**Kick-off memo: four-way pallet shuttle**

A rental firm wants a battery shuttle for pallet racking. It runs along the main aisle, changes into a lane without turning round, drives under a pallet and lifts it. Hire units move from site to site and see many crews, so worn wheels and flat batteries must be changed on site with hand tools. We plan 300 a year.

**Duty**
- Payload: 1,500 kg on a 1,200 x 1,000 mm pallet, long side across the lane.
- Pallet undersides stand 155 mm above the lane rails. The shuttle passes beneath and carries them at least 15 mm higher.
- A track change or a lift takes at most 2 s each.
- At least 1 m/s in both directions, reached at 0.3 m/s².
- 15,000 km before the first wheel bearing is changed, in a dusty warehouse.
- 48 V, with 1,500 W of rated travel power.
- Four hours' work per charge, moving half the time. Floor chargers give 15 A through two sprung pins, 56 mm apart.

**Rack**
- All rails are level. Lane rails: 930 mm centres, 60 mm faces, side guides 990 mm apart and 40 mm high, gaps of 30 mm at crossings.
- Aisle rails: flat, 50 mm wide, 1,100 mm centres, inner sides free to 15 mm below the top.
- Pallets on either side of the aisle stand 1,300 mm apart.
- Site hoists limit the empty shuttle to 400 kg.
- The rack is fenced. People at either end must still be able to stop the shuttle, to EN ISO 13849-1, PL d.

**Money and making**
- Works cost: below €14,000.
- We are a plate and sheet fabricator with a machine shop. Tooling may cost €20,000 in all, and two fitters build each unit.

---

**What the rack leaves us**

I size at the brief's limits: 1,500 kg on a 400 kg shuttle, 1,900 kg or 18.6 kN in all. Everything must fit under 155 mm, so the lowered deck is set at 140 mm above the lane rail. A 35 mm stroke brings it to 175 mm, which carries the pallet 20 mm above its rest.

The body is 1,150 x 970 mm. Four side rollers bring the width to 982 mm between guides 990 mm apart. The buffers bring the length to 1,176 mm.

**Two directions without steering**

Swivelling wheels would need a pivot and an actuator each, turned under load. I use two wheel sets instead. Eight lane wheels are fixed to the body. Four aisle wheels sit in two frames, one at each end, that slide vertically. Pushed down, the frames raise the body 11 mm off the lane rails. Pulled up, they leave the aisle wheels' flanges about 14 mm above the rails.

Four lane wheels would be cheaper, but each would carry 4.7 kN and drop into every gap at a crossing. The eight stand in pairs 114.3 mm apart, so one wheel of a pair stays on the rail while the other crosses a 30 mm gap.

The aisle rails have no lip. Each aisle wheel therefore has a 120 mm flange beside its 100 mm tread, which reaches 10 mm down the rail's inner side with 2 mm of play.

**Wheel bearings for 15,000 km**

A lane wheel carries 2.3 kN. Its tread lies 13.5 mm outside the outer bearing, and the bearings are 35 mm apart, so the outer one sees 2.3 x 48.5 / 35 = 3.2 kN. A 6205, rated at 14 kN, lasts (14 / 3.2)³ = 84 million turns, or about 27,000 km on a 104 mm wheel. With four wheels it would last about 3,300 km, which settles the count.

An aisle wheel puts 4.65 x 56 / 42 = 6.2 kN on its outer bearing. A 6205 there would last less than 5,000 km, so that place gets a 22205 spherical roller bearing. Rated at 35 kN or more, it lasts (35 / 6.2)^(10/3) = 320 million turns, or about 100,000 km. All are sealed against dust.

Each hub is held by a key and one end screw. Lane tyres are of 95 Shore A. Aisle tyres are of 70 Shore D, meant for 650 kg against 475 kg here.

**One travel motor for twelve wheels**

A motor for each direction would avoid some gearing but add a servo, a drive and a reducer. The €14,000 aim decides for one 1,500 W motor, with both wheel sets always turning.

A 12:1 right-angle reducer hangs on a 25 mm cross shaft. Chains run from the shaft to the lane wheels. Two transfer gearboxes and four telescopic cardan shafts drive the aisle wheels and follow their stroke. The lane wheels' spacings are whole chain pitches, and each chain has a tensioner.

Rolling at an assumed 2 % takes 370 N and acceleration 1,900 x 0.3 = 570 N, together 940 N. The reducer's rated 54 N·m gives 54 / 0.052 = 1,040 N in the lanes and 1,080 N in the aisle. At 3,000 rpm the speeds are 1.36 and 1.31 m/s.

**One lift motor, two motions, three states**

The deck must stay up while the tracks change, so plain cranks cannot work both motions. Separate lift motors could, at the price of another servo and reducer. Instead, two 30 mm shafts carry a crank and a cam at each end:

- 0°: aisle wheels down, deck up
- 120°: lane wheels down, deck up
- 240°: lane wheels down, deck down

The cam has a 120° dwell, which holds the deck during the track change. The crank rollers run in slots in the lifting frames. The slots' arched roofs hold the frames up while the deck moves. The price is that the deck is always raised in the aisle.

The cam rises at most 23 mm a radian. With a 60 kg deck, 15.3 kN x 0.023 m = 352 N·m at the shafts. The 12:16 chains reduce this to 264 N·m at the reducer. On the way back to 0° the cranks take the shuttle's weight at 57°, where they lift it by 24 sin 57° = 20 mm a radian: 18.6 kN x 0.020 m x 12/16 = 280 N·m. Friction may bring that to an estimated 375 N·m. The 160:1 planetary reducer is rated at 300 N·m and peaks at 450, so it exceeds its rating for part of a second. Its maker has yet to confirm that for every loaded track change.

At 3,000 rpm the shafts turn 84° a second, so each 120° step takes 1.4 s.

**A frame from plate**

Castings would need patterns that eat the €20,000. The body is laser-cut S355 instead: 12 mm side and end plates, 10 mm partitions and a 5 mm floor, welded. Bearing seats are milled in line afterwards, so weld distortion does not reach the shafts.

The lifting frames' plates and the cams are of 450 HB wear steel, because needle rollers run directly on them. The frames slide on 20 mm hardened rods in bronze bushes with graphite plugs, which need no grease.

Skirts and end housings are bent from 2 mm DC01. Hubs, bearing cartridges, axles and spacers are turned. The tyres are cast on, and their moulds are the main tooling.

**A deck only 140 mm high**

Two 20 mm beams span the ends, and bars lie along both sides. If the bars take everything, each beam end carries 3.7 kN, 147 mm outside its roller: 540 N·m. Above the notch for the lift shaft the beam is 35.5 mm high, with a 12 mm hole. The stress there is about 143 MPa in S355, which yields at 345 MPa in this thickness.

The removable centre panel is 4 mm S235 with folded flanges and two welded ribs. The deck's posts hang in the beams by loose spigots, so a sagging deck does not jam its bushes.

Four limit springs help the deck down. With 1.2 mm wire in 18 coils, their stress would swing by about 420 MPa at each stroke, close to the fatigue limit. They have 1 mm wire in 20 coils, which swings by about 300 MPa. They push less, but the deck's own 60 kg does most of that work.

**Power, stops and wiring**

At 1 m/s, rolling takes about 460 W from the battery at 80 % efficiency. Half the time, plus 40 W for electronics, makes 270 W, or 1.1 kWh in four hours. A 48 V, 30 Ah lithium iron phosphate battery holds 1.44 kWh and weighs 15 kg, so one person can lift it.

Two copper contacts in the floor meet the charger's pins. A stop button at each end lies in both channels of a safety relay, which cuts the drives' torque and the contactor. All electrics sit on the fixed body, so no cable flexes. Leads pass plates in grommets.

**Building and mending it**

The welded body first takes the lift chains' tension rollers, then the lift gear motor and the travel drive, lowered in as units. Then come wheel cartridges, chains, lift shafts, cardan shafts and lifting frames, followed by electrics and housings. The deck goes on last.

For a new battery, four panel screws and four battery screws come out from above. A lane wheel comes off through its arch after one screw. An aisle wheel needs the end housing off first. The buffer arms have M10 holes for lifting eyes.

**Check against the brief**

- Payload 1,500 kg: met at rest in the sums above for a centred pallet; fatigue at the beams' holes and notches to be worked out before release, offset loads and overload to be tested.
- Under 155 mm: met, at 140 mm.
- 15 mm higher: 20 mm before sag, so not yet shown. A deck rail under half the load sags by up to 5 x 7,350 x 870³ / (384 x 210,000 x 90,000) = 3.3 mm; what beams and tyres add has to be worked out.
- 2 s a step: 1.4 s at full motor speed; starting and stopping to be tested.
- 1 m/s at 0.3 m/s²: met, if rolling resistance stays near 2 %; above that, the drive's 105 N·m peak still gives 2,000 N for the start.
- 48 V and 1,500 W: met.
- Rails and guides: met, with 4 mm a side in the lane.
- 1,300 mm aisle: met, at 1,176 mm.
- 400 kg: met, at an estimated 330 kg.
- 15,000 km: a rated 27,000 km for each lane bearing and more for the aisle's, which one in ten may miss, if the eight rigid wheels share the load evenly; to be tested on real rails. A wheel that steadily takes over 1.2 times its share needs stronger bearings.
- Four hours' work: to be tested.
- 15 A floor charging: met, with contacts 56 mm apart and a 20 A fuse.
- PL d: two-channel circuit; to be validated.
- Site repairs with hand tools: met, though aisle wheels take longer.
- €14,000: not costed; parts and shop hours must be priced before release. Single travel and lift motors serve it.
- €20,000 of tooling and two fitters: not costed. Welded plate and folded sheet serve them.
- 300 a year: not shown. That is more than one each working day, so the fitters' hours per unit have to be worked out.

Weak spots: gaps round the raised deck let a finger reach the lift chains, so the fence matters. Crews also work inside it, and guarding for them is missed: both chains must get fixed sheet guards before release. Their shape has to be worked out, as the chains leave only 6 mm under the lowered centre panel and about 3 mm under one of its ribs. The guards must also let the lift shafts through and come off for a new chain. The buffers are for creep speed only, yet a loaded shuttle at full speed brings 1,900 x 1.36² / 2 = 1,760 J to a rail end and could throw its pallet. A safe slow-down is missed too: before release, the safety circuit must be made to check that it has slowed to creep speed ahead of each end, which adds sensors and cost. Braking at 0.3 m/s² takes 1.36² / 0.6 = 3.1 m, and the sensors for speed and place have to be chosen and set out for that distance. The model doesn't yet have the chain guards or these sensors. The deck's limit springs still need a cycle test.

design.py (build123d, millimetres) builds the pieces and their assembly, and ends with product, the parts list, where each made piece names the folder of its shop programs. Its other words: bodies: what moves as one, the first standing still; joins: how the copies of a body hold; joints: a tree, each at 0 in the pose drawn; loops: pins that close a linkage; couples: gears, screws, belts and cables; followers: pushed along until they touch; rolls: how it runs on the floor; springs: their two ends; cables: drawn only; order: each copy with the way it comes from, and how far; show: about six seconds of the product at work; along: threaded on before the wire is fixed; pushed: stays until it is moved on; in_place: wound, tied or threaded where it sits; carries: the load of its use; yearly: how many are made in a year; spec: the ratings, loads, sizes and flows of such a product; drives: what moves each axis; tools: tool points with their payload; unit: two parts of one bought reducer or screw. Part 1 of 4:

FILE: design.py
"""Four-way pallet shuttle for 1,500 kg. x runs along the lanes, y along the aisle. Heights count from the lane rail."""

import math

from build123d import *


LENGTH, WIDTH, HEIGHT = 1150, 970, 140
RISE = 11  # the lane wheels stand this far over the rail in the aisle
STROKE = 35  # of the track change, and of the deck
EDGE = 0.5  # lead-in chamfer
EDGE_BREAK = 0.3  # on cut edges that a hand meets: chamfered on flat plates, brushed round on sheet panels. It is not drawn
SLIP, TIGHT, PRESS = 0.03, 0.01, 0.02  # taken off a sliding shaft; the grip on a bearing's ring (k5 and K7); taken off a pressed hole
BEARING_FLOAT = 0.1  # a cartridge's shoulder is this much shorter than the spacer, so that its bearings are not preloaded
SPIGOT_PLAY = 0.06  # taken off a cartridge's spigot

# Metric coarse threads: pitch, tap drill and clearance hole
THREAD_PITCH = {3: 0.5, 4: 0.7, 5: 0.8, 6: 1, 8: 1.25, 10: 1.5, 12: 1.75}
TAP_DRILL = {3: 2.5, 4: 3.3, 5: 4.2, 6: 5, 8: 6.8, 10: 8.5, 12: 10.2}
CLEAR = {3: 3.4, 4: 4.5, 5: 5.5, 6: 6.6, 8: 9, 10: 11}
CLINCH_HOLE = {4: 5.4, 5: 6.4}
# DIN 6885 keys by shaft: width, height, depth in the shaft, depth in the hub
KEY = {19: (6, 6, 3.5, 2.8), 20: (6, 6, 3.5, 2.8), 25: (8, 7, 4, 3.3), 30: (8, 7, 4, 3.3)}
# ISO 606 chains and their sprockets: pitch, roller, plate height, inner width, pin length, teeth, tip diameter, tooth width, rows
LANE_CHAIN = dict(pitch=12.7, roller=8.51, plate=11.8, inner=7.75, pin=17, teeth=14, tip=61.5, tooth=7.2, rows=(0,))
LIFT_CHAIN = dict(pitch=15.875, roller=10.16, plate=14.7, inner=9.65, pin=36.2, teeth=16, tip=88, tooth=9, rows=(0, 16.59))
DRIVE_CHAIN = LIFT_CHAIN | dict(teeth=12, tip=68)  # on the lift reducer

# Lane wheels
WHEEL_D, WHEEL_W, HUB_D = 104, 38, 88
AXLE_Z = WHEEL_D / 2
INNER_PITCHES, PAIR_PITCHES = 16, 9
INNER_X = INNER_PITCHES * LANE_CHAIN["pitch"]
OUTER_X = INNER_X + PAIR_PITCHES * LANE_CHAIN["pitch"]
LANE_X = (-OUTER_X, -INNER_X, INNER_X, OUTER_X)
TYRE_GROOVE = (4, 1)  # width and depth of the three grooves that key a tyre to its hub

# Aisle wheels: their flanges run between the rails, which are 50 wide at 1,100 centres
AISLE_WHEEL_D, TREAD_W, AISLE_HUB_D = 100, 47, 86
RAIL_FLANGE_D, RAIL_FLANGE_T, RAIL_FLANGE_ANGLE = 120, 6, 10
GAUGE, GAUGE_PLAY = 1050, 2
AISLE_Y, AISLE_Z = 335, AISLE_WHEEL_D / 2 - RISE
RAIL_TOP = (RAIL_FLANGE_D - AISLE_WHEEL_D) / 2  # over the lowest point of the flanges, which is z = 0 of the assembly

# Wheel cartridges, measured along the axle from the inner end of a lane wheel's
AXLE_D, AXLE_STUB_D = 25, 20
WHEEL_BEARING, AISLE_BEARING = (25, 52, 15), (25, 52, 23)  # 6205, and the sealed 22205 that lies next to an aisle wheel
CARTRIDGE_D, CARTRIDGE_L, FLANGE_D, FLANGE_T, FLANGE_AT, FLANGE_PCD = 62, 50, 86, 6, 26, 74
COLLAR_D, COLLAR_T, WASHER_T, RING_T, SPROCKET_L, SPROCKET_HUB_D = 32, 2, 5, 7, 14, 40
WHEEL_AT, WEB_T, DISH_D, DISH_DEPTH = 37, 18.5, 74, 2
WEB_AT = CARTRIDGE_L + COLLAR_T
STACK = RING_T + 2 * SPROCKET_L
WHEEL_KEY_L, YOKE_KEY_L, SPROCKET_KEY_L, STUB_L, AXLE_TAP = 18, 16, 25, 18, 17
AISLE_START, AISLE_FLANGE_D, AISLE_FLANGE_AT, AISLE_FLANGE_PCD = -11, 94, 16, 78  # an aisle cartridge reaches further inward
AISLE_FLANGE_STEP = (88, 2)  # on the flange's back, where a crank roller passes
AXLE_NUT, AXLE_PITCH, AXLE_RELIEF = (38, 10), 1.5, (22.7, 3)

# Welded frame
PLATE_T, FLOOR_T, FLOOR_Z, FRAME_TOP = 12, 5, 15, 128
SIDE_Y, WALL_X, SIDE_END, TONGUE_END, TONGUE_Y = 423, 413, 496, 494, 135
SIDE_OUT, WALL_OUT = SIDE_Y + PLATE_T, WALL_X + PLATE_T
BAY_Y, PARTITION_T, PARTITION_TOP, BULKHEAD_X, BULKHEAD_END = 190, 10, 116, 292, 85
OBLONG_X, OBLONG_Z, OBLONG = (120, 232, 345), 106, (68, 16)
GUARD_SCREW_X, GUARD_SCREW_Z, GUARD_Z, GUARD_T, GUARD_Y, GUARD_END, GUARD_LIP = (-288, -175, 175, 288), 100, 88.5, 1.5, 364.5, 410, 10
TENSIONER_X = (-(INNER_X + OUTER_X) / 2, -100, 100, (INNER_X + OUTER_X) / 2)  # one over each lane chain
TENSIONER_ARM, TENSIONER_TRAVEL, TENSIONER_DOWEL = (32, 20, 8), 32, (10, 52)
TENSIONER_D, TENSIONER_BORE, TENSIONER_HEAD, TENSIONER_FLOAT = 16, 10.2, (13, 1), 0.5  # the sleeve turns between the arm and the dowel's head
TENSIONER_SLEEVE_AT, TENSIONER_SLEEVE_L = TENSIONER_ARM[2] + TENSIONER_FLOAT / 2, TENSIONER_DOWEL[1] - TENSIONER_ARM[2] - TENSIONER_FLOAT
GROMMET_HOLE, GROMMET_BORE, GROMMET_X, SIDE_GROMMET_Z, INNER_GROMMET_Z = 18, 13, 69, 102, 98
END_GROMMET_Y, END_GROMMET_Z, SWITCH_GROMMET = 58, 62, (-356, 56)

# Travel drive
GEARBOX_X, GEARBOX_Y, GEARBOX_TOP = 62, (272, 364), 112
LAYSHAFT_Y, LAYSHAFT_D, OUTPUT_Z, MITRE_D, SPUR_D, SPUR_X = 311, 15, 84, 55, 40, (34, 46)  # spur gears of module 2 with 20 teeth
REDUCER_Y, REDUCER_HALF, REDUCER_GAP, TRAVEL_MOTOR_X, TRAVEL_MOTOR_Z, TRAVEL_MOTOR_L = 135, 45, 3, 95, 60, 195
TORQUE_ARM_L, TORQUE_ARM_T, TORQUE_ARM_W, ARM_BUSH_D, ARM_BUSH_L = 110, 8, 64, 25, 20
TRAVEL_RATIO, MOTOR_FLANGE, MOTOR_PILOT, MOTOR_PCD, MOTOR_SHAFT, MOTOR_PLUG_X = 12, 80, 70, 90, 19, 114
QUILL_D, YOKE_D, YOKE_L, CARDAN_D, CARDAN_TUBE_L = 40, 42, 34, 32, 200
GEARBOX_KEY_L = 40
CARDAN_GUARD_X, CARDAN_GUARD_Z, CARDAN_GUARD, CARDAN_GUARD_FOOT = 237, 108, (346, 56), (52, 12)  # a foot's screw: from the middle, and from the leg

# Lift drive
LIFT_Z, LIFT_D, LIFT_MOTOR_Z, LIFT_RATIO = 82, 30, 72, 160
CHAIN_RATIO = DRIVE_CHAIN["teeth"] / LIFT_CHAIN["teeth"]
FRONT_PITCHES, REAR_PITCHES = 8, 24  # in each strand
DRIVE_R, DRIVEN_R = (chain["pitch"] / 2 / math.sin(math.pi / chain["teeth"]) for chain in (DRIVE_CHAIN, LIFT_CHAIN))
FRONT_SPAN = math.sqrt((FRONT_PITCHES * LIFT_CHAIN["pitch"]) ** 2 - (LIFT_Z + DRIVEN_R - LIFT_MOTOR_Z - DRIVE_R) ** 2)  # its loaded strand is taut
REAR_SPAN = 380
LIFT_Y = (FRONT_SPAN + REAR_SPAN) / 2
LIFT_MOTOR_Y = FRONT_SPAN - LIFT_Y
LIFT_REDUCER_L, LIFT_MOTOR_L, LIFT_PILOT, LIFT_PCD, LIFT_SHOULDER, REDUCER_FLANGE, REDUCER_FLANGE_T = 130, 145, 80, 126, 7, 110, 18
DRIVE_SPROCKET_L, DRIVE_HUB_D, LIFT_SPROCKET_L, LIFT_HUB_D, LIFT_KEY_L = 37.5, 43, 50, 56, 50
LIFT_ROW_X = tuple(BULKHEAD_X + LIFT_SHOULDER + n * DRIVE_SPROCKET_L for n in (1, 2))  # outer tooth face of the front and rear chain
IDLER = (19, 11, 8, 12)  # the ring of a KR19 track roller, on a short stud
IDLER_PIN_L, IDLER_FOOT_D, IDLER_NECK, IDLER_TAPS, IDLER_TRAVEL = 45.5, 26, (16, 14), (19, 14), (5, 20)  # travel: slacker and tighter
LIFT_BEARING, LIFT_SHOULDER_BORE, LIFT_SPACER_D = (30, 62, 20), 50, 34  # 4206
LIFT_CARTRIDGE_D, LIFT_CARTRIDGE_L, LIFT_FLANGE_D, LIFT_FLANGE_T, LIFT_FLANGE_PCD, SPOT_FACE = 72, 51, 102, 8, 86, (104, 1)
CIRCLIP_T, CIRCLIP_BACK, CIRCLIP_LUG, CIRCLIP_EYE, CIRCLIP_GROOVE = 1.5, 3.5, 5, 2, (28.6, 1.6)  # DIN 471 for a 30 mm shaft
CIRCLIP_GAP, LIFT_END_PLAY = 0.5, 0.2  # beside the inner and the outer bearing of a lift cartridge
CAM_X, CAM_T, CAM_LOW, CAM_DWELL, CAM_NOSE, CAM_FLAT = 457, 24, 23, 120, 20, 26
CAM_PLATE_T, CAM_KEY_L = 25, 22
CRANK_T, CRANK_R, CRANK_SCREW_R, CRANK_SCREW_ANGLE, CRANK_LUG_R = 15, 36, 38, 24, 11
LIFT_STEP = CAM_DWELL / CHAIN_RATIO  # the reducer's turn from one state to the next
CRANK_X, THROW = CAM_X + CAM_T, 24
CRANK_PILOT_D, CRANK_PILOT_L, CRANK_PILOT_PLAY, CRANK_TAP = 14, 4, 0.05, 21
ROLLER = ROLLER_D, ROLLER_W, ROLLER_STUD, ROLLER_STUD_L = 30, 14, 12, 14  # the ring of a KR30 cam follower, on a short stud
FLAG_X, SWITCH_X, SWITCH_R, SWITCH_GAP, BRACKET_T = -185, -200, 27, 1, 3

# Lifting frames and their guides
FRAME_X, FRAME_END, FRAME_BOTTOM, FRAME_HIGH, FRAME_MIDDLE = 498, 458, -4, 98, 62
SLOT_W, SLOT_RUN = ROLLER_D + 0.08, 2 * THROW + 3
ROD_D, ROD_PLAY, ROD_X, ROD_Y, ROD_Z, ROD_L = 20, 0.05, 478, 398, 12, 120
ROD_GROOVE = (16, 6.2)  # diameter and width, for the tip of a set screw
SEAT_W, SEAT_T, SEAT_NOSE, SEAT_SCREW_X, SHIM_T = 35, 16, 18, 10, 1
SEAT_BACK = SIDE_Y - ROD_Y - SHIM_T
BUSH_D, BUSH_L, BUSH_GRIP, BLOCK_W, BLOCK_Z = 26, 50, 0.05, 40, 29.5
NOSE_Y, NOSE_Z, NOSE_H = 432, 4, 40
GUIDE_ROLLER, GUIDE_ROLLER_D, GUIDE_ROLLER_W = (545, 466), 50, 10

# Deck, in its lowered place
DECK_T, DECK_BEND = 4, 4
DECK_Z = HEIGHT - DECK_T
BAR_END, BAR_Y, BAR_EDGE = 515, 372, 468
FACET_FROM, FACET_TO, FACET_ANGLE, TONGUE_X, TONGUE_ANGLE, SLIT = (300, 461), (84, 424), 21, 80, 13, 4
FASCIA_Z, FASCIA_TAB_Z, FASCIA_TAB_X, FASCIA_DIP, FASCIA_TONGUE_DIP, FASCIA_SLOPE_X = 109, 102, 483, 16, 10, 325
PANEL_X, PANEL_Y, PANEL_FLANGE, NOTCH_X, NOTCH_Y, NOTCH_FLANGE = 458, 298, 24, (-378, -52), -208, 34
PANEL_SCREW_Y = (-283, 274)  # unequal, so that the panel goes on one way only
RIB_Y, RIB_T, RIB_END, RIB_BELLY, RIB_TAIL = 196, 8, WALL_X - 3, (200, 18), (340, 7)  # belly and tail: where the taper begins and ends, and the depth there
BAR_SCREW_X = (-400, -135, 135, 400)
COVER_T, COVER_TAIL = 3, ((460, 225), (502, 163))
BEAM_X, BEAM_T, BEAM_Z, BEAM_BELLY, BELLY_Y, RAIL_Y, RAIL_W, RAIL_H = 435, 20, 104, 78, 300, 400, 40, 30
POST_X, POST_Y, POST_L, SLEEVE_W, SLEEVE_Z, SLEEVE_SCREWS = BEAM_X + BEAM_T / 2, 455, 88, 50, 52, (36, 30)
POST_PLAY, POST_SPIGOT, POST_PIN_D, POST_PIN_AT = 0.1, (14, 16), 5, 9
POST_FLOAT = 0.5  # of a post in its beam: it takes up the scatter of two weldments and the deck's sag
LIMIT_Y, LIMIT_L, LUG_Z, LUG_T, SPRING_D, SPRING_WIRE = 393, 80, 92, 10, 14, 1
SPRING_FREE, SPRING_COILS = 80, 20  # working coils
SPRING_FITTED = LUG_Z - (BEAM_Z + STROKE - LIMIT_L)

# Skirts and end housings
SKIN_T, SKIRT_END, SKIRT_TOP, SKIRT_FLANGE, SKIRT_BEND, PANE_T = 2, 516, 137, 19, 2, 2
SKIN_Y, SKIN_X = WIDTH / 2 - SKIN_T, LENGTH / 2 - SKIN_T
ARCH_R, ARCH_LINK = 57, 22
SKIRT_SCREW_X, SKIRT_SCREW_Z = 488, (30, 110)
FOOT_SCREW_X, FOOT_SCREW_Y = (95, 132, 400), 473.5
LAMP, LAMP_D, RESET, RESET_OPENING = (-30, 107), 18, (-30, 65), (32, 26)
WINDOW_X, WINDOW_Z, WINDOW, VENT_Z, VENT = 111, 87, (56, 16), 108, (68, 4)
SEAM_X, REAR_WINDOW_AT, REAR_WINDOW, MAIN_SWITCH_AT, MAIN_SWITCH = 114, (28, 96), (88, 22), (-68, 50), (17, 48)
CORNER_R, LEG_END, CORNER_Z, HOUSING_TOP_X = 25, 475, 39, 463
BUFFER_AT, BUFFER = (120, 115), (30, 20, 20)  # diameter, height and stud
BUFFER_ARM_T, BUFFER_X, LIFTING_X, HOUSING_SCREW_X = 20, 568, 477, 530
POCKET, POCKET_Z, BUTTON_HOLE = (90, 80, 18), 70, 16.2  # the recess of an emergency stop
END_SENSOR, PALLET_SENSOR, ANTENNA_AT = (-80, 118), (483, -61), (82, 65)
SENSOR_SCREW_X, SENSOR_SCREW_DROP = 33, 8

# Electrics, by the middle of each footprint
BATTERY_AT, BATTERY, BATTERY_SCREWS = (-182, 0), (245, 330, 104), (221, 306)
FUSE_BOX_AT, FUSE_BOX = (85, -12), (46, 96, 101)
CONTACTOR_AT, CONTACTOR = (162, -40), (50, 50, 101)
DRIVE_AT, DRIVE = ((205, 12), (205, 62)), (140, 40, 87)
RESISTOR_AT, RESISTOR = (245, -40), (50, 44, 26)
READER_AT, READER, READER_SCREW_Y = (36, 0), (36, 48, 55), 18
CONTACT_AT, CONTACT_HOLE, INSULATOR_T, INSULATOR_BORE = ((-36, -28), (-36, 28)), 16, 3, 8.2
CONTACT = ((28, 3), 8, 10.5, 27)  # the pad, and where shank, relief and M8 thread end
EAR, EAR_T = 7, 3
TRAY_AT, TRAY, TRAY_T, TRAY_SCREWS = (-359, 0), (102, 372), 1.5, (56, 350)
BOARD_Y, BOARD, BOARD_T, BOARD_SCREWS, STANDOFF_L = -112, (92, 140), 1.6, (82, 64), 8
RAIL_AT, DIN_RAIL_L, RAIL_STUD_Y = 68, 190, 70
MODULE_Y = {"Converter": (-10, 32), "Safety relay": (18.5, 22.5), "Controller": (81, 100), "Radio": (147, 30)}  # middle and width
MODULE_H = 64
RESET_BRACKET_Y = -473
DUCT_X, DUCT_Z, DUCT, DUCT_WALL = -195, 104, (210, 20, 50), 1.2
# Sockets of the interface board, from its middle: place and number of pins
SOCKET_ROW = {"lamp": 2, "front right": 3, "reset": 2, "front left": 3, "right pallet": 3, "right end": 3, "right stop": 4, "contactor": 4, "lift drive": 6, "travel drive": 6, "rear": 3}
SOCKETS = {
    **{name: (30, 10 * k - 43, pins) for k, (name, pins) in enumerate(SOCKET_ROW.items())}, "left pallet": (-32, 60, 3), "left end": (-22, 60, 3), "left stop": (-32, 46, 4),
    "empty switch": (18, -54, 3), "aisle switch": (8, -54, 3), "loaded switch": (-2, -54, 3),
    "supply": (-10, 62, 2), "controller": (6, 46, 20), "safety": (-10, -10, 14),
}
# Leads: their line beside the battery, and the heights of the battery leads and of two layers over the devices
QUARTERS = 4.4  # between leads that share a grommet
LEAD_D, LEAD_Y, POWER_Z, LOOM_Z, UPPER_LOOM_Z = 4, 177, 109, 124, 131
LINK_Z, TERMINAL_X, RISER_X, PLUS_X, MINUS_X, PLUS_Y = 98, -340, 274, 261, 245, -30  # over the modules; where leads drop, climb and meet the drives
FEED_X, FEED_Y, FEED_GAP = 211, 28, 14  # the lines of the plus and the minus lead to the travel drive, and how far apart they meet it

SIDES = (-1, 1)
X, Y, Z = Vector(1, 0, 0), Vector(0, 1, 0), Vector(0, 0, 1)
ON_FLOOR = (Align.CENTER, Align.CENTER, Align.MIN)


# ---------------------------------------------------------------- sketches and features that pieces share

def polar(r, angle):
    return r * math.cos(math.radians(angle)), r * math.sin(math.radians(angle))


def bolt_circle(pcd, x=0, y=0):
    return [(x + u, y + v) for u, v in (polar(pcd / 2, 45 + 90 * k) for k in range(4))]


def corners(size, x=0, y=0):
    return [(x + a * size[0] / 2, y + b * size[1] / 2) for a in SIDES for b in SIDES]


def pitch_radius(chain):
    return chain["pitch"] / 2 / math.sin(math.pi / chain["teeth"])


def toothed(chain):
    """The width of a sprocket over all its rows of teeth."""
    return chain["rows"][-1] + chain["tooth"]


def outline(points, plane=Plane.XY):
    with BuildSketch(plane) as s:
        with BuildLine():
            Polyline(*points, close=True)
        make_face()
    return s.sketch


def both_halves(points):
    """The right half of an outline, from bottom to top, and its mirror image."""
    return [*points, *((-x, y) for x, y in reversed(points))]


def half_section(start, outside, inside=None, edge=EDGE):
    """The section of a turned piece from z = start: each step is (diameter, z where it ends). Outer corners get a chamfer."""
    def run(steps):
        starts = [start, *(z for _, z in steps)]
        return [Vector(d / 2, z) for (d, end), begin in zip(steps, starts) for z in (begin, end)]

    ring, points = run(outside) + run(inside or [(0, outside[-1][1])])[::-1], []
    for before, p, after in zip(ring[-1:] + ring, ring, ring[1:] + ring[:1]):
        a, b = p - before, after - p
        if a.cross(b).Z > 0 and p.X > 0 and min(a.length, b.length) >= 2.5 * edge > 0:
            points += [p - a.normalized() * edge, p + b.normalized() * edge]
        else:
            points.append(p)
    return outline([(p.X, p.Y) for p in points], Plane.XZ)


def blind_hole(d, depth, core=None, core_depth=None, point=140):
    """A hole from z = 0 down, which ends in the drill's point."""
    core, core_depth = core or d, core_depth or depth
    wall = [(d / 2, 0), (d / 2, -depth), (core / 2, -depth)] if core < d else [(d / 2, 0)]
    with BuildPart() as p:
        revolve(outline([(0, 0), *wall, (core / 2, -core_depth), (0, -core_depth - core / 2 / math.tan(math.radians(point / 2)))], Plane.XZ), axis=Axis.Z)
    return p.part


def tapped_hole(d, depth):
    return blind_hole(d, depth, TAP_DRILL[d], depth + 2 * THREAD_PITCH[d])


def hub_keyway(d):
    width, _, _, depth = KEY[d]
    return outline([(0, -width / 2), (d / 2 + depth, -width / 2), (d / 2 + depth, width / 2), (0, width / 2)])


def key_floor(d):
    return d / 2 - KEY[d][2]


def shaft_keyway(d, start, end):
    """The floor of a keyway on the +x side of a shaft along z."""
    with BuildSketch(Plane.YZ.offset(key_floor(d))) as s:
        with Locations((0, (start + end) / 2)):
            SlotOverall(end - start, KEY[d][0], rotation=90)
    return s.sketch


def ring_groove(d, bottom, width):
    """A groove round a shaft along z, with its middle at z = 0."""
    with BuildPart() as p:
        Cylinder(d / 2 + 1, width)
        Hole(bottom / 2)
    return p.part


def fold(start, end, angle, t, radius, flap):
    """The bend and the flap on an edge of a sheet that lies on z = 0. The flap is to the right of the edge, and is sketched along it and outward."""
    start, end = Vector(start), Vector(end)
    along = (end - start).normalized()
    hinge = Axis(start + Z * (t + radius), -along) if angle > 0 else Axis(start - Z * radius, along)
    with BuildPart() as leaf:
        extrude(Plane(start + Z * t, x_dir=along, z_dir=-Z) * flap, amount=t, dir=-Z)
    with BuildPart() as p:
        with BuildSketch(Plane(start, x_dir=along, z_dir=along.cross(Z))):
            Rectangle((end - start).length, t, align=Align.MIN)
        revolve(axis=hinge, revolution_arc=abs(angle))
        add(leaf.part.rotate(hinge, abs(angle)))
    return p.part


def flap(length, width, holes=(), d=0):
    with BuildSketch() as s:
        Rectangle(length, width, align=Align.MIN)
        if holes:
            with Locations(*holes):
                Circle(d / 2, mode=Mode.SUBTRACT)
    return s.sketch


def round_edges(part, radius, z):
    return [e for e in part.edges().filter_by(GeomType.CIRCLE) if abs(e.radius - radius) < 0.001 and abs(e.center().Z - z) < 0.001]


def tooth_gap(chain):
    """One half of an ISO 606 tooth gap on +x: the roller seat's radius and end, the flank's radius and centre, and where it leaves the tip."""
    seat, flank = 0.505 * chain["roller"] + 0.05, 0.12 * chain["roller"] * (chain["teeth"] + 2)
    way = Vector(polar(1, 180 - (130 - 90 / chain["teeth"]) / 2))
    seat_end = Vector(pitch_radius(chain), 0) + way * seat
    centre, reach = seat_end + way * flank, chain["tip"] / 2 + 0.5
    turn = math.acos((reach ** 2 + centre.length ** 2 - flank ** 2) / (2 * reach * centre.length))
    return seat, seat_end, flank, centre, Vector(polar(reach, math.degrees(math.atan2(centre.Y, centre.X) - turn)))


def tooth_gaps(chain):
    seat, a, flank, _, b = tooth_gap(chain)
    with BuildSketch() as gap:
        with BuildLine():
            ThreePointArc((a.X, -a.Y), (pitch_radius(chain) - seat, 0), a)
            RadiusArc(a, b, -flank)
            Polyline(b, (b.X + 2, 0), (b.X, -b.Y))
            RadiusArc((b.X, -b.Y), (a.X, -a.Y), -flank)
        make_face()
    with BuildSketch() as s:
        with PolarLocations(0, chain["teeth"]):
            add(gap.sketch)
    return s.sketch


def seated(chain, y, z, first, last):
    """The pins of a lift chain that lie in a sprocket's gaps, counted from the top one toward +y."""
    return [Vector(y, z) + Vector(polar(pitch_radius(chain), 90 - k * 360 / chain["teeth"])) for k in range(first, last + 1)]


def taut(start, end, links):
    return [start + (end - start) * (k / links) for k in range(1, links)]


def tensioned(start, end, links, bend):
    """The pins of a strand that a roller presses in at pin number bend, and the roller's centre."""
    a, b, chord = bend * LIFT_CHAIN["pitch"], (links - bend) * LIFT_CHAIN["pitch"], end - start
    knee = start + chord.normalized().rotate(Axis.Z, -math.degrees(math.acos((a * a + chord.length ** 2 - b * b) / (2 * a * chord.length)))) * a
    out = (start - knee) / a + (end - knee) / b
    reach = (IDLER[0] + LIFT_CHAIN["plate"]) / 2 / math.sqrt(1 - out.length ** 2 / 4)
    return [*taut(start, knee, bend), knee, *taut(knee, end, links - bend)], knee + out.normalized() * reach


def ears(at, size, along_x=True):
    """The two screw holes of a device that stands on the floor."""
    return [(at[0] + s * (size[0] / 2 + EAR), at[1]) if along_x else (at[0], at[1] + s * (size[1] / 2 + EAR)) for s in SIDES]


FOOT_SCREWS = [(a * x, b * FOOT_SCREW_Y) for b in SIDES for a in SIDES for x in FOOT_SCREW_X]
RESET_SCREWS = [(RESET[0] + s * 22, RESET_BRACKET_Y + 16) for s in SIDES]
CARDAN_GUARD_SCREWS = [(x + s * CARDAN_GUARD_FOOT[0], y) for x, y in corners((2 * CARDAN_GUARD_X, 2 * (AISLE_Y - CARDAN_GUARD_FOOT[1]) - CARDAN_GUARD[1])) for s in SIDES]
SWITCH_SCREWS = [(SWITCH_X - 18, -LIFT_Y + s * 22) for s in SIDES]
DEVICE_SCREWS = [*ears(FUSE_BOX_AT, FUSE_BOX, False), *ears(CONTACTOR_AT, CONTACTOR), *(p for at in DRIVE_AT for p in ears(at, DRIVE)), *ears(RESISTOR_AT, RESISTOR)]
GEARBOX_FEET = corners((100, 70))
GEARBOX_MIDDLE = sum(GEARBOX_Y) / 2
DRIVE_FEET = [(x, s * GEARBOX_MIDDLE + y) for s in SIDES for x, y in GEARBOX_FEET]
BOARD_HOLES = [(a * BOARD_SCREWS[0] / 2, b * BOARD_SCREWS[1]) for a in SIDES for b in (-1, 0, 1)]
SEAT_Z = (ROD_Z, ROD_Z + ROD_L - SEAT_T)
PIN_Z = LIFT_Z - THROW
TENSIONER_Z = round(AXLE_Z + pitch_radius(LANE_CHAIN) + LANE_CHAIN["plate"] / 2 + TENSIONER_D / 2 - TENSIONER_ARM[0], 2)  # its screw, with a new chain
CRANK_SCREWS = [polar(CRANK_SCREW_R, s * CRANK_SCREW_ANGLE) for s in SIDES]
SWITCH_SPOTS = [polar(SWITCH_R, 90 + CAM_DWELL * k) for k in range(3)]
# The lift chains, seen from +x. A roller tightens the slack strand of each; a third, on the loaded strand of the rear one, sets the rear cams in phase with the front ones.
FRONT_WRAPS = seated(LIFT_CHAIN, -LIFT_Y, LIFT_Z, -8, 0), seated(DRIVE_CHAIN, LIFT_MOTOR_Y, LIFT_MOTOR_Z, 0, 6)
REAR_WRAPS = seated(DRIVE_CHAIN, LIFT_MOTOR_Y, LIFT_MOTOR_Z, -6, 0), seated(LIFT_CHAIN, LIFT_Y, LIFT_Z, 0, 8)
STRANDS, IDLER_SPOTS = zip(tensioned(FRONT_WRAPS[1][-1], FRONT_WRAPS[0][0], FRONT_PITCHES, 3), tensioned(REAR_WRAPS[0][-1], REAR_WRAPS[1][0], REAR_PITCHES, 7), tensioned(REAR_WRAPS[1][-1], REAR_WRAPS[0][0], REAR_PITCHES, 6))
FRONT_PINS = [*FRONT_WRAPS[0], *taut(FRONT_WRAPS[0][-1], FRONT_WRAPS[1][0], FRONT_PITCHES), *FRONT_WRAPS[1], *STRANDS[0]]
REAR_PINS = [*REAR_WRAPS[0], *STRANDS[1], *REAR_WRAPS[1], *STRANDS[2]]


# ---------------------------------------------------------------- welded frame

def make_floor():
    wing, edge = WIDTH / 2 - SKIN_T - SKIRT_BEND, SIDE_OUT
    quarter = [(TONGUE_END, TONGUE_Y), (WALL_OUT, TONGUE_Y), (WALL_OUT, wing), (OUTER_X + ARCH_R, wing), (OUTER_X + ARCH_R, edge), (INNER_X - ARCH_R, edge), (INNER_X - ARCH_R, wing)]
    with BuildPart() as p:
        with BuildSketch():
            add(outline(both_halves([*((x, -y) for x, y in reversed(quarter)), *quarter])))
            for d, spots in (
                (5, [*RESET_SCREWS, *SWITCH_SCREWS, *DEVICE_SCREWS, *CARDAN_GUARD_SCREWS, *corners(TRAY_SCREWS, *TRAY_AT), *corners(BATTERY_SCREWS, *BATTERY_AT)]),
                (CLEAR[8], DRIVE_FEET), (CLEAR[5], FOOT_SCREWS), (CONTACT_HOLE, CONTACT_AT),
                (CLEAR[4], [(READER_AT[0], s * READER_SCREW_Y) for s in SIDES]), (22, [READER_AT]),
            ):
                with Locations(*spots):
                    Circle(d / 2, mode=Mode.SUBTRACT)
        extrude(amount=FLOOR_T)
    return p.part


def make_side_plate():
    gap_from, gap_to, foot, ear = BEAM_X - 2, BEAM_X + BEAM_T + 2, ROD_Z - 2, ROD_Z + ROD_L + 2
    sensors = [(-WINDOW_X, WINDOW_Z), (WINDOW_X, WINDOW_Z), REAR_WINDOW_AT]
    with BuildPart() as p:
        with BuildSketch():
            add(outline(both_halves([(WALL_OUT + 1, FLOOR_Z), (WALL_OUT + 1, foot), (SIDE_END, foot), (SIDE_END, ear), (gap_to, ear), (gap_to, BEAM_Z - 2), (gap_from, BEAM_Z - 2), (gap_from, FRAME_TOP)])))
            with Locations(*((s * x, OBLONG_Z) for s in SIDES for x in OBLONG_X)):
                SlotOverall(*OBLONG, mode=Mode.SUBTRACT)
            with Locations(*((x, TENSIONER_Z - TENSIONER_TRAVEL / 2 + 1) for x in TENSIONER_X)):
                SlotCenterToCenter(TENSIONER_TRAVEL, CLEAR[8], rotation=90, mode=Mode.SUBTRACT)
            for d, spots in (
                (CARTRIDGE_D, [(x, AXLE_Z) for x in LANE_X]),
                (GROMMET_HOLE, [(s * GROMMET_X, SIDE_GROMMET_Z) for s in SIDES]),
                (6, [q for x in LANE_X for q in bolt_circle(FLANGE_PCD, x, AXLE_Z)]),
                (6, [q for s in SIDES for q in corners(SLEEVE_SCREWS, s * POST_X, SLEEVE_Z + BUSH_L / 2)]),
                (CLEAR[8], [(s * ROD_X + k * SEAT_SCREW_X, z + SEAT_T / 2) for s in SIDES for k in SIDES for z in SEAT_Z]),
                (CLEAR[4], [(x, GUARD_SCREW_Z) for x in GUARD_SCREW_X]),
                (4, [(x + s * SENSOR_SCREW_X, z - SENSOR_SCREW_DROP) for x, z in sensors for s in SIDES]),
            ):
                with Locations(*spots):
                    Circle(d / 2, mode=Mode.SUBTRACT)
        extrude(amount=PLATE_T)
        chamfer(round_edges(p.part, CARTRIDGE_D / 2, PLATE_T), EDGE)
    return p.part


def make_end_wall():
    window, rail = YOKE_D + 4, RAIL_Y - RAIL_W / 2 - 3
    flange_gap = (PANEL_Y + 3, PANEL_Y - DECK_T - 5)
    flange_z = HEIGHT - PANEL_FLANGE - 2
    with BuildPart() as p:
        with BuildSketch():
            add(outline(both_halves([(SIDE_Y, FLOOR_Z), (SIDE_Y, BEAM_Z), (rail, BEAM_Z), (rail, FRAME_TOP), (flange_gap[0], FRAME_TOP), (flange_gap[0], flange_z), (flange_gap[1], flange_z), (flange_gap[1], FRAME_TOP)])))
            with Locations(*((s * AISLE_Y, AISLE_Z) for s in SIDES)):
                SlotCenterToCenter(2 * STROKE, window, rotation=90, mode=Mode.SUBTRACT)
            for y, z, _ in IDLER_SPOTS:
                low, high = (z - IDLER_TRAVEL[0], z + IDLER_TRAVEL[1]) if z < LIFT_Z else (z - IDLER_TRAVEL[1], FRAME_TOP)
                with Locations((y, (low + high) / 2)):
                    SlotCenterToCenter(high - low, CLEAR[10], rotation=90, mode=Mode.SUBTRACT)
            for d, spots in (
                (GROMMET_HOLE, [(s * END_GROMMET_Y, END_GROMMET_Z) for s in SIDES]),
                (LIFT_CARTRIDGE_D, [(s * LIFT_Y, LIFT_Z) for s in SIDES]),
                (6, [q for s in SIDES for q in bolt_circle(LIFT_FLANGE_PCD, s * LIFT_Y, LIFT_Z)]),
            ):
                with Locations(*spots):
                    Circle(d / 2, mode=Mode.SUBTRACT)
        extrude(amount=PLATE_T)
        with Locations(*((s * LIFT_Y, LIFT_Z, PLATE_T - SPOT_FACE[1]) for s in SIDES)):
            Cylinder(SPOT_FACE[0] / 2, SPOT_FACE[1], align=ON_FLOOR, mode=Mode.SUBTRACT)
        chamfer(round_edges(p.part, LIFT_CARTRIDGE_D / 2, PLATE_T - SPOT_FACE[1]), EDGE)
    return p.part


def make_partition():
    chains, width = (sum(LIFT_ROW_X) - toothed(LIFT_CHAIN)) / 2, 2 * DRIVE_SPROCKET_L + 5
    with BuildPart() as p:
        with BuildSketch():
            with Locations((0, FLOOR_Z)):
                Rectangle(2 * WALL_X, PARTITION_TOP - FLOOR_Z, align=(Align.CENTER, Align.MIN))
            with Locations((0, PARTITION_TOP)):
                SlotCenterToCenter(2 * (PARTITION_TOP - AXLE_Z), AXLE_D + 5, rotation=90, mode=Mode.SUBTRACT)
            for z, height in ((PARTITION_TOP, 36), (52, 50)):
                with Locations((chains, z)):
                    RectangleRounded(width, height, 4, mode=Mode.SUBTRACT)
            with Locations((TORQUE_ARM_L, AXLE_Z)):
                Circle(ARM_BUSH_D / 2, mode=Mode.SUBTRACT)
            with Locations(SWITCH_GROMMET, *((s * GROMMET_X, INNER_GROMMET_Z) for s in SIDES)):
                Circle(GROMMET_HOLE / 2, mode=Mode.SUBTRACT)
        extrude(amount=PARTITION_T)
    return p.part


def make_bulkhead():
    """It ends short of the travel motor, which so draws out of its reducer."""
    with BuildPart() as p:
        with BuildSketch():
            with Locations((-BAY_Y, FLOOR_Z)):
                Rectangle(BAY_Y + BULKHEAD_END, FRAME_TOP - FLOOR_Z, align=Align.MIN)
            with Locations((-END_GROMMET_Y, END_GROMMET_Z)):
                Circle(GROMMET_HOLE / 2, mode=Mode.SUBTRACT)
            with Locations((LIFT_MOTOR_Y, LIFT_MOTOR_Z)):
                Circle(LIFT_PILOT / 2, mode=Mode.SUBTRACT)
            with Locations(*bolt_circle(LIFT_PCD, LIFT_MOTOR_Y, LIFT_MOTOR_Z)):
                Circle(8 / 2, mode=Mode.SUBTRACT)
        extrude(amount=PLATE_T)
        chamfer(round_edges(p.part, LIFT_PILOT / 2, 0), EDGE)
    return p.part


def make_spring_lug():
    with BuildPart() as p:
        with BuildSketch():
            Circle(12)
            Rectangle(POST_X - WALL_OUT, 24, align=(Align.MAX, Align.CENTER))
            Circle(12 / 2, mode=Mode.SUBTRACT)
        extrude(amount=LUG_T)
    return p.part


HOUSING_Z = SKIRT_TOP - SKIN_T


def make_buffer_arm():
    """It reaches under the deck beam and over the lifting frame. Its M10 hole takes a lifting eye, and the buffer's M8 hole a towing eye (DIN 580)."""
    back, under_beam, neck = BEAM_X + BEAM_T + 5, BEAM_BELLY - 3, FRAME_MIDDLE + STROKE + 3
    with BuildPart() as p:
        with BuildSketch() as s:
            add(outline([(WALL_OUT, FLOOR_Z), (TONGUE_END, FLOOR_Z), (TONGUE_END, neck), (BUFFER_X, neck), (BUFFER_X, HOUSING_Z), (back, HOUSING_Z), (back, under_beam), (WALL_OUT, under_beam)]))
            fillet([v for v in s.vertices() if (round(v.X), round(v.Y)) in ((TONGUE_END, neck), (back, under_beam))], 5)
        extrude(amount=BUFFER_ARM_T / 2, both=True)
        with Locations(Pos(BUFFER_X, BUFFER_AT[1]) * Rot(0, 90, 0)):
            add(tapped_hole(8, BUFFER[2] + 2), mode=Mode.SUBTRACT)
        for d, depth, x in ((10, 20, LIFTING_X), (5, 12, HOUSING_SCREW_X)):
            with Locations(Pos(x, HOUSING_Z) * Rot(-90, 0, 0)):
                add(tapped_hole(d, depth), mode=Mode.SUBTRACT)
    return p.part


# ---------------------------------------------------------------- wheels

def bearing_seats(start, end, inner, outer, shoulder):
    """The bore of a cartridge, as steps: a seat for the inner bearing, a shoulder, and a seat for the outer one."""
    return [(inner[1] - TIGHT, start + inner[2] + BEARING_FLOAT / 2), (shoulder, end - outer[2] - BEARING_FLOAT / 2), (outer[1] - TIGHT, end)]


def make_wheel_cartridge():
    outside = [(CARTRIDGE_D - SPIGOT_PLAY, FLANGE_AT), (FLANGE_D, FLANGE_AT + FLANGE_T), (CARTRIDGE_D, CARTRIDGE_L)]
    with BuildPart() as p:
        revolve(half_section(0, outside, bearing_seats(0, CARTRIDGE_L, WHEEL_BEARING, WHEEL_BEARING, WHEEL_BEARING[1] - 6)), axis=Axis.Z)
        with Locations(*bolt_circle(FLANGE_PCD)):
            Hole(CLEAR[6] / 2)
    return p.part


def make_aisle_cartridge():
    outside = [(CARTRIDGE_D - SPIGOT_PLAY, AISLE_FLANGE_AT), (AISLE_FLANGE_STEP[0], AISLE_FLANGE_AT + AISLE_FLANGE_STEP[1]), (AISLE_FLANGE_D, AISLE_FLANGE_AT + FLANGE_T), (CARTRIDGE_D, CARTRIDGE_L)]
    with BuildPart() as p:
        revolve(half_section(AISLE_START, outside, bearing_seats(AISLE_START, CARTRIDGE_L, WHEEL_BEARING, AISLE_BEARING, WHEEL_BEARING[1] - 6)), axis=Axis.Z)
        with Locations(*((x, y, AISLE_FLANGE_AT + FLANGE_T) for x, y in bolt_circle(AISLE_FLANGE_PCD))):
            CounterSinkHole(CLEAR[6] / 2, 2.24 * 6 / 2, counter_sink_angle=90)
    return p.part


def sleeve(outside, bore, length, edge=EDGE):
    with BuildPart() as p:
        revolve(half_section(0, [(outside, length)], [(bore, length)], edge), axis=Axis.Z)
    return p.part


def make_bearing_spacer():
    return sleeve(COLLAR_D, AXLE_D + 0.5, CARTRIDGE_L - 2 * WHEEL_BEARING[2])


def make_aisle_spacer():
    return sleeve(COLLAR_D, AXLE_D + 0.5, CARTRIDGE_L - AISLE_START - WHEEL_BEARING[2] - AISLE_BEARING[2])


def make_axle_ring():
    return sleeve(COLLAR_D, AXLE_D + 0.1, RING_T)


def make_sprocket_spacer():
    with BuildPart() as p:
        revolve(half_section(0, [(SPROCKET_HUB_D, SPROCKET_L)], [(AXLE_D, SPROCKET_L)]), axis=Axis.Z)
        extrude(hub_keyway(AXLE_D), amount=SPROCKET_L, dir=Z, mode=Mode.SUBTRACT)
    return p.part


def make_end_washer():
    with BuildPart() as p:
        revolve(half_section(0, [(COLLAR_D, WASHER_T)]), axis=Axis.Z)
        with Locations((0, 0, WASHER_T)):
            CounterSinkHole(CLEAR[8] / 2, 2.24 * 8 / 2, counter_sink_angle=90)
    return p.part


AXLE_END = WEB_AT + WEB_T - EDGE
WHEEL_END = [(AXLE_D + TIGHT, CARTRIDGE_L), (COLLAR_D, WEB_AT), (AXLE_D - SLIP, AXLE_END)]
STUB_AT, RELIEF_AT = AISLE_START - AXLE_NUT[1] - 2, AISLE_START - 2  # where an aisle axle's thread begins and ends
WHEEL_KEY_AT, SPROCKET_KEY_AT, STUB_KEY_AT = WEB_AT + WEB_T - WHEEL_KEY_L, -RING_T - 1, STUB_AT - 1.5


def make_lane_axle():
    start = EDGE - STACK
    with BuildPart() as p:
        revolve(half_section(start, [(AXLE_D - SLIP, 0), *WHEEL_END]), axis=Axis.Z)
        extrude(shaft_keyway(AXLE_D, WHEEL_KEY_AT, AXLE_END + 5), amount=6, mode=Mode.SUBTRACT)
        extrude(shaft_keyway(AXLE_D, start - 5, SPROCKET_KEY_AT), amount=6, mode=Mode.SUBTRACT)
        with Locations(Pos(0, 0, AXLE_END), Pos(0, 0, start) * Rot(180, 0, 0)):
            add(tapped_hole(8, AXLE_TAP), mode=Mode.SUBTRACT)
    return p.part


def make_aisle_axle():
    """A locknut on its M25 x 1.5 thread clamps both bearings against the collar."""
    start = EDGE + STUB_AT - STUB_L
    with BuildPart() as p:
        revolve(half_section(start, [(AXLE_STUB_D - SLIP, STUB_AT), (AXLE_D, RELIEF_AT), (AXLE_RELIEF[0], RELIEF_AT + AXLE_RELIEF[1]), *WHEEL_END]), axis=Axis.Z)
        extrude(shaft_keyway(AXLE_D, WHEEL_KEY_AT, AXLE_END + 5), amount=6, mode=Mode.SUBTRACT)
        extrude(shaft_keyway(AXLE_STUB_D, start - 4, STUB_KEY_AT), amount=6, mode=Mode.SUBTRACT)
        with Locations((0, 0, AXLE_END)):
            add(tapped_hole(8, AXLE_TAP), mode=Mode.SUBTRACT)
    return p.part


CARTRIDGE_X = FRAME_X + PLATE_T - AISLE_FLANGE_AT
AISLE_WHEEL_AT, AISLE_WHEEL_W = GAUGE / 2 - GAUGE_PLAY - RAIL_FLANGE_T - CARTRIDGE_X, RAIL_FLANGE_T + TREAD_W


def tyre_grooves(start, end):
    return [(start + (end - start) * k / 4 - TYRE_GROOVE[0] / 2, start + (end - start) * k / 4 + TYRE_GROOVE[0] / 2) for k in (1, 2, 3)]


def rim(d, start, end):
    return [*(step for a, b in tyre_grooves(start, end) for step in ((d, a), (d - 2 * TYRE_GROOVE[1], b))), (d, end)]


def make_wheel_hub():
    web = WEB_AT - WHEEL_AT
    with BuildPart() as p:
        revolve(half_section(0, rim(HUB_D, 0, WHEEL_W), [(CARTRIDGE_D + 6, web), (AXLE_D, web + WEB_T), (COLLAR_D + 4, WHEEL_W - DISH_DEPTH), (DISH_D, WHEEL_W)]), axis=Axis.Z)
        extrude(hub_keyway(AXLE_D), amount=WHEEL_W, dir=Z, mode=Mode.SUBTRACT)
    return p.part


def make_aisle_hub():
    """The flange reaches 10 mm down the inner side of the rail; its face leans back, so that it finds the rail as the frame comes down."""
    web, root, reach = WEB_AT - AISLE_WHEEL_AT, AISLE_WHEEL_D / 2, RAIL_FLANGE_D / 2 + 1
    outside = [(RAIL_FLANGE_D, RAIL_FLANGE_T), *rim(AISLE_HUB_D, RAIL_FLANGE_T, AISLE_WHEEL_W)]
    with BuildPart() as p:
        revolve(half_section(0, outside, [(CARTRIDGE_D + 4, web), (AXLE_D, web + WEB_T), (COLLAR_D + 4, AISLE_WHEEL_W)]), axis=Axis.Z)
        lean = (reach - root) * math.tan(math.radians(RAIL_FLANGE_ANGLE))
        revolve(outline([(root, RAIL_FLANGE_T), (reach, RAIL_FLANGE_T - lean), (reach, RAIL_FLANGE_T)], Plane.XZ), axis=Axis.Z, mode=Mode.SUBTRACT)
        extrude(hub_keyway(AXLE_D), amount=AISLE_WHEEL_W, dir=Z, mode=Mode.SUBTRACT)
    return p.part


def make_tyre():
    """Cast polyurethane of 95 Shore A, bonded to the hub and slightly crowned."""
    r, shoulder, bevel, bore = WHEEL_D / 2, WHEEL_D / 2 - 0.2, 1.5, HUB_D / 2 - 2 * TYRE_GROOVE[1]
    with BuildPart() as p:
        revolve(outline([(bore, 0), (shoulder - bevel, 0), (shoulder, bevel), (r, WHEEL_W / 2), (shoulder, WHEEL_W - bevel), (shoulder - bevel, WHEEL_W), (bore, WHEEL_W)], Plane.XZ), axis=Axis.Z)
        add(make_wheel_hub(), mode=Mode.SUBTRACT)
    return p.part


def make_aisle_tyre():
    """Hard cast polyurethane of 70 Shore D, for 650 kg at 1.3 m/s, bonded to rim and flange."""
    r, shoulder, end, bore = AISLE_WHEEL_D / 2, AISLE_WHEEL_D / 2 - 0.1, AISLE_WHEEL_W - EDGE, AISLE_HUB_D / 2 - 2 * TYRE_GROOVE[1]
    with BuildPart() as p:
        revolve(outline([(bore, RAIL_FLANGE_T), (shoulder, RAIL_FLANGE_T), (r, RAIL_FLANGE_T + TREAD_W / 2), (shoulder, end - 1), (shoulder - 1, end), (bore, end)], Plane.XZ), axis=Axis.Z)
        add(make_aisle_hub(), mode=Mode.SUBTRACT)
    return p.part


# ---------------------------------------------------------------- travel drive

def sprocket(chain, bore, hub, length, set_screw=None):
    """Teeth from z = 0, hub upward, keyway and a tooth gap on +x. set_screw: the side of the hub that has one."""
    rows = [step for z in chain["rows"] for step in ((hub, z), (chain["tip"], z + chain["tooth"]))][1:]
    with BuildPart() as p:
        revolve(half_section(0, [*rows, (hub, length)], [(bore, length)]), axis=Axis.Z)
        extrude(tooth_gaps(chain), amount=toothed(chain), dir=Z, mode=Mode.SUBTRACT)
        extrude(hub_keyway(round(bore)), amount=length, dir=Z, mode=Mode.SUBTRACT)
        if set_screw:
            with BuildSketch(Plane((0, 0, (toothed(chain) + length) / 2), z_dir=set_screw)):
                Circle(6 / 2)
            extrude(amount=hub, mode=Mode.SUBTRACT)
    return p.part


def make_lane_sprocket():
    return sprocket(LANE_CHAIN, AXLE_D, SPROCKET_HUB_D, SPROCKET_L)


CARTRIDGE_Y = SIDE_OUT - FLANGE_AT
CROSS_END = CARTRIDGE_Y - RING_T - EDGE
CROSS_KEYS = (-GEARBOX_MIDDLE, REDUCER_Y, GEARBOX_MIDDLE)
CROSS_SPROCKET_KEY = CARTRIDGE_Y - STACK + 1


def make_cross_shaft():
    with BuildPart() as p:
        revolve(half_section(-CROSS_END, [(AXLE_D - SLIP, CROSS_END)]), axis=Axis.Z)
        for at in CROSS_KEYS:
            extrude(shaft_keyway(AXLE_D, at - GEARBOX_KEY_L / 2, at + GEARBOX_KEY_L / 2), amount=6, mode=Mode.SUBTRACT)
        for s in SIDES:
            extrude(shaft_keyway(AXLE_D, *sorted((s * CROSS_SPROCKET_KEY, s * (CROSS_END + 5)))), amount=6, mode=Mode.SUBTRACT)
        with Locations(Pos(0, 0, CROSS_END), Pos(0, 0, -CROSS_END) * Rot(180, 0, 0)):
            add(tapped_hole(8, AXLE_TAP), mode=Mode.SUBTRACT)
    return p.part


def make_torque_arm():
    """The travel reducer hangs on the cross shaft, and this arm takes its torque to a rubber bush in the partition."""
    w, eye = TORQUE_ARM_W / 2, 12
    with BuildPart() as p:
        with BuildSketch():
            add(outline([(-w, -w), (w, -w), (TORQUE_ARM_L, -eye), (TORQUE_ARM_L, eye), (w, w), (-w, w)]))
            Circle(QUILL_D / 2 + 1, mode=Mode.SUBTRACT)
            with Locations((TORQUE_ARM_L, 0)):
                Circle(eye)
                Circle(8 / 2, mode=Mode.SUBTRACT)
        extrude(amount=TORQUE_ARM_T)
        with Locations(*((x, y, TORQUE_ARM_T) for x, y in bolt_circle(TORQUE_ARM_W))):
            CounterSinkHole(CLEAR[6] / 2, 2.24 * 6 / 2, counter_sink_angle=90)
    return p.part


def make_tensioner_arm():
    """Clamped in a slot of the side plate, it draws its sleeve down on the top strand: 10 mm of take-up in a long chain, 16 in a short one."""
    reach, width, t = TENSIONER_ARM
    with BuildPart() as p:
        with BuildSketch():
            with Locations((reach / 2, 0)):
                SlotCenterToCenter(reach, width)
            Circle(8 / 2, mode=Mode.SUBTRACT)
            with Locations((reach, 0)):
                Circle((TENSIONER_DOWEL[0] - PRESS) / 2, mode=Mode.SUBTRACT)
        extrude(amount=t)
    return p.part


def make_tensioner_dowel():
    """Pressed in until it is flush with the back of the arm."""
    with BuildPart() as p:
        revolve(half_section(-TENSIONER_HEAD[1], [(TENSIONER_HEAD[0], 0), TENSIONER_DOWEL], edge=0.3), axis=Axis.Z)
    return p.part

def make_tensioner_sleeve():
    with BuildPart() as p:
        revolve(half_section(0, [(TENSIONER_D, TENSIONER_SLEEVE_L)]), axis=Axis.Z)
        Hole(TENSIONER_BORE / 2)
    return p.part


def make_chain_guard():
    """The tensioners pass through its four notches; a lip joins what lies between them."""
    inner, edge, tab = GUARD_Y + 2 * GUARD_T, SIDE_Y - 2 * GUARD_T, 20
    root, notch = GUARD_Z + 2 * GUARD_T, TENSIONER_DOWEL[1] + TENSIONER_HEAD[1] + 1
    with BuildPart() as p:
        with BuildSketch():
            add(outline(both_halves([(GUARD_END, inner), (GUARD_END, edge)])))
            with Locations(*((x, SIDE_Y) for x in TENSIONER_X)):
                RectangleRounded(TENSIONER_ARM[1] + 4, 2 * notch, 2, mode=Mode.SUBTRACT)
        extrude(amount=GUARD_T)
        add(fold((-GUARD_END, inner), (GUARD_END, inner), -90, GUARD_T, GUARD_T, flap(2 * GUARD_END, GUARD_LIP - 2 * GUARD_T)))
        for x in GUARD_SCREW_X:
            add(fold((x + tab / 2, edge), (x - tab / 2, edge), 90, GUARD_T, GUARD_T, flap(tab, GUARD_SCREW_Z + 5.5 - root, [(tab / 2, GUARD_SCREW_Z - root)], CLINCH_HOLE[4])))
    return p.part


def make_cardan_guard():
    """A hood over one cardan shaft, under the gap between bar and centre panel. Its lip meets the chain guard; the leads that cross the bay are tied to it."""
    t, (length, width), (pitch, reach), tab = BRACKET_T, CARDAN_GUARD, CARDAN_GUARD_FOOT, 24
    x, y, leg = length / 2, width / 2 - 2 * t, CARDAN_GUARD_Z - FLOOR_Z - t
    inner_leg = Plane((0, t - width / 2, t - leg), x_dir=X, z_dir=-Y)
    with BuildPart() as p:
        Box(length, 2 * y, t, align=ON_FLOOR)
        add(fold((x, y), (-x, y), -90, t, t, flap(length, CARDAN_GUARD_Z - t - GUARD_Z)))
        add(fold((-x, -y), (x, -y), -90, t, t, flap(length, leg - 2 * t)))
        for s in SIDES:
            add(inner_leg * fold((s * pitch - tab / 2, 0), (s * pitch + tab / 2, 0), 90, t, t, flap(tab, reach + 5, [(tab / 2, reach - t)], CLEAR[5])))
    return p.part


# ---------------------------------------------------------------- lift drive

LIFT_SPROCKET_BORE = LIFT_D + TIGHT + SLIP  # it passes over a bearing's journal


def make_lift_sprocket():
    return sprocket(LIFT_CHAIN, LIFT_SPROCKET_BORE, LIFT_HUB_D, LIFT_SPROCKET_L, X)


def make_drive_sprocket():
    return sprocket(DRIVE_CHAIN, LIFT_D, DRIVE_HUB_D, DRIVE_SPROCKET_L, Y)


def idler_pin(length):
    """Its foot is clamped in a slot of the end wall; its neck carries a track roller, which bears on the middle plates of the chain."""
    with BuildPart() as p:
        revolve(half_section(0, [(IDLER_FOOT_D, length - IDLER_NECK[1]), (IDLER_NECK[0], length)]), axis=Axis.Z)
        with Locations(Rot(180, 0, 0)):
            add(tapped_hole(10, IDLER_TAPS[0]), mode=Mode.SUBTRACT)
        with Locations((0, 0, length)):
            add(tapped_hole(IDLER[2], IDLER_TAPS[1]), mode=Mode.SUBTRACT)
    return p.part


def make_tensioner_pin():
    return idler_pin(IDLER_PIN_L)


def make_long_tensioner_pin():
    return idler_pin(IDLER_PIN_L + DRIVE_SPROCKET_L)


def make_lift_cartridge():
    under = LIFT_CARTRIDGE_L - LIFT_FLANGE_T
    with BuildPart() as p:
        revolve(half_section(0, [(LIFT_CARTRIDGE_D - SPIGOT_PLAY, under), (LIFT_FLANGE_D, LIFT_CARTRIDGE_L)], bearing_seats(0, LIFT_CARTRIDGE_L, LIFT_BEARING, LIFT_BEARING, LIFT_SHOULDER_BORE)), axis=Axis.Z)
        with Locations(*((x, y, LIFT_CARTRIDGE_L) for x, y in bolt_circle(LIFT_FLANGE_PCD))):
            CounterSinkHole(CLEAR[6] / 2, 2.24 * 6 / 2, counter_sink_angle=90)
    return p.part


LIFT_FACE = WALL_OUT - SPOT_FACE[1] + LIFT_FLANGE_T
CAM_KEYWAY = (CAM_X - KEY[LIFT_D][0] / 2, CRANK_X + 5)  # for a square-ended key
CIRCLIP_X = LIFT_FACE - LIFT_CARTRIDGE_L - CIRCLIP_GAP - CIRCLIP_GROOVE[1]  # the groove's inner wall
LIFT_KEYWAY = (LIFT_ROW_X[0] - (LIFT_SPROCKET_L + LIFT_KEY_L) / 2, LIFT_ROW_X[1] - (LIFT_SPROCKET_L - LIFT_KEY_L) / 2)  # takes the sprocket in either row
LIFT_SHAFT_END = CRANK_X + CRANK_PILOT_L
FLAG_D, FLAG_DEPTH, FLAG_L = 8, 12, 30


def make_lift_shaft():
    """A pilot at each end takes the crank's radial load. Two circlips keep the inner bearings in their cartridges."""
    pilot = CRANK_PILOT_D - CRANK_PILOT_PLAY
    with BuildPart() as p:
        revolve(half_section(-LIFT_SHAFT_END, [(pilot, -CRANK_X), (LIFT_D - SLIP, -LIFT_FACE), (LIFT_D + TIGHT, LIFT_FACE), (LIFT_D - SLIP, CRANK_X), (pilot, LIFT_SHAFT_END)]), axis=Axis.Z)
        for s in SIDES:
            extrude(shaft_keyway(LIFT_D, *sorted(s * x for x in CAM_KEYWAY)), amount=6, mode=Mode.SUBTRACT)
        extrude(shaft_keyway(LIFT_D, *LIFT_KEYWAY), amount=6, mode=Mode.SUBTRACT)
        with Locations(*((0, 0, s * (CIRCLIP_X + CIRCLIP_GROOVE[1] / 2)) for s in SIDES)):
            add(ring_groove(LIFT_D, *CIRCLIP_GROOVE), mode=Mode.SUBTRACT)
        with Locations(Pos(0, 0, LIFT_SHAFT_END), Pos(0, 0, -LIFT_SHAFT_END) * Rot(180, 0, 0)):
            add(tapped_hole(8, CRANK_TAP), mode=Mode.SUBTRACT)
        with Locations(Pos((LIFT_D + TIGHT) / 2, 0, FLAG_X) * Rot(0, 90, 0)):
            add(blind_hole(FLAG_D - PRESS, FLAG_DEPTH + 1), mode=Mode.SUBTRACT)
    return p.part


def make_lift_spacer():
    return sleeve(LIFT_SPACER_D, LIFT_D + 0.2, LIFT_CARTRIDGE_L - 2 * LIFT_BEARING[2])


def make_cam_spacer():
    """Between the outer bearing and the cam; the two of a shaft locate it, with end play."""
    return sleeve(LIFT_SPACER_D, LIFT_D + 0.2, CAM_X - LIFT_FACE - LIFT_END_PLAY)


def make_cam():
    """A flat, two flank arcs, two nose arcs and a dwell; it rises 23 mm a radian at most. The keyway marks the start of the dwell."""
    high, lobe = CAM_LOW + STROKE, -CAM_DWELL / 2
    top, nose, foot = Vector(polar(high, -lobe)), Vector(polar(high - CAM_NOSE, -lobe)), Vector(-CAM_LOW, CAM_FLAT / 2)
    flank = ((nose - foot).length ** 2 - CAM_NOSE ** 2) / (2 * ((nose - foot).X - CAM_NOSE))
    blend = nose + (nose - foot - X * flank).normalized() * CAM_NOSE
    turned = lambda x, y: Vector(x, y).rotate(Axis.Z, lobe)
    with BuildPart() as p:
        with BuildSketch():
            with BuildLine():
                ThreePointArc(polar(high, 2 * lobe), polar(high, lobe), polar(high, 0))
                for s in SIDES:
                    RadiusArc(turned(top.X, s * top.Y), turned(blend.X, s * blend.Y), -s * CAM_NOSE)
                    RadiusArc(turned(blend.X, s * blend.Y), turned(foot.X, s * foot.Y), -s * flank)
                Line(turned(foot.X, foot.Y), turned(foot.X, -foot.Y))
            make_face()
            Circle(LIFT_D / 2, mode=Mode.SUBTRACT)
            with Locations(*(turned(*q) for q in CRANK_SCREWS)):
                Circle(8 / 2, mode=Mode.SUBTRACT)
            with Locations(turned(CRANK_SCREW_R, 0)):
                Circle((8 - PRESS) / 2, mode=Mode.SUBTRACT)
        extrude(amount=CAM_T)
        chamfer(round_edges(p.part, LIFT_D / 2, 0) + round_edges(p.part, LIFT_D / 2, CAM_T), EDGE)
        extrude(hub_keyway(LIFT_D), amount=CAM_T, dir=Z, mode=Mode.SUBTRACT)
    return p.part


CRANK_RECESS, CENTRE_RECESS = 8.5, (15, 5)
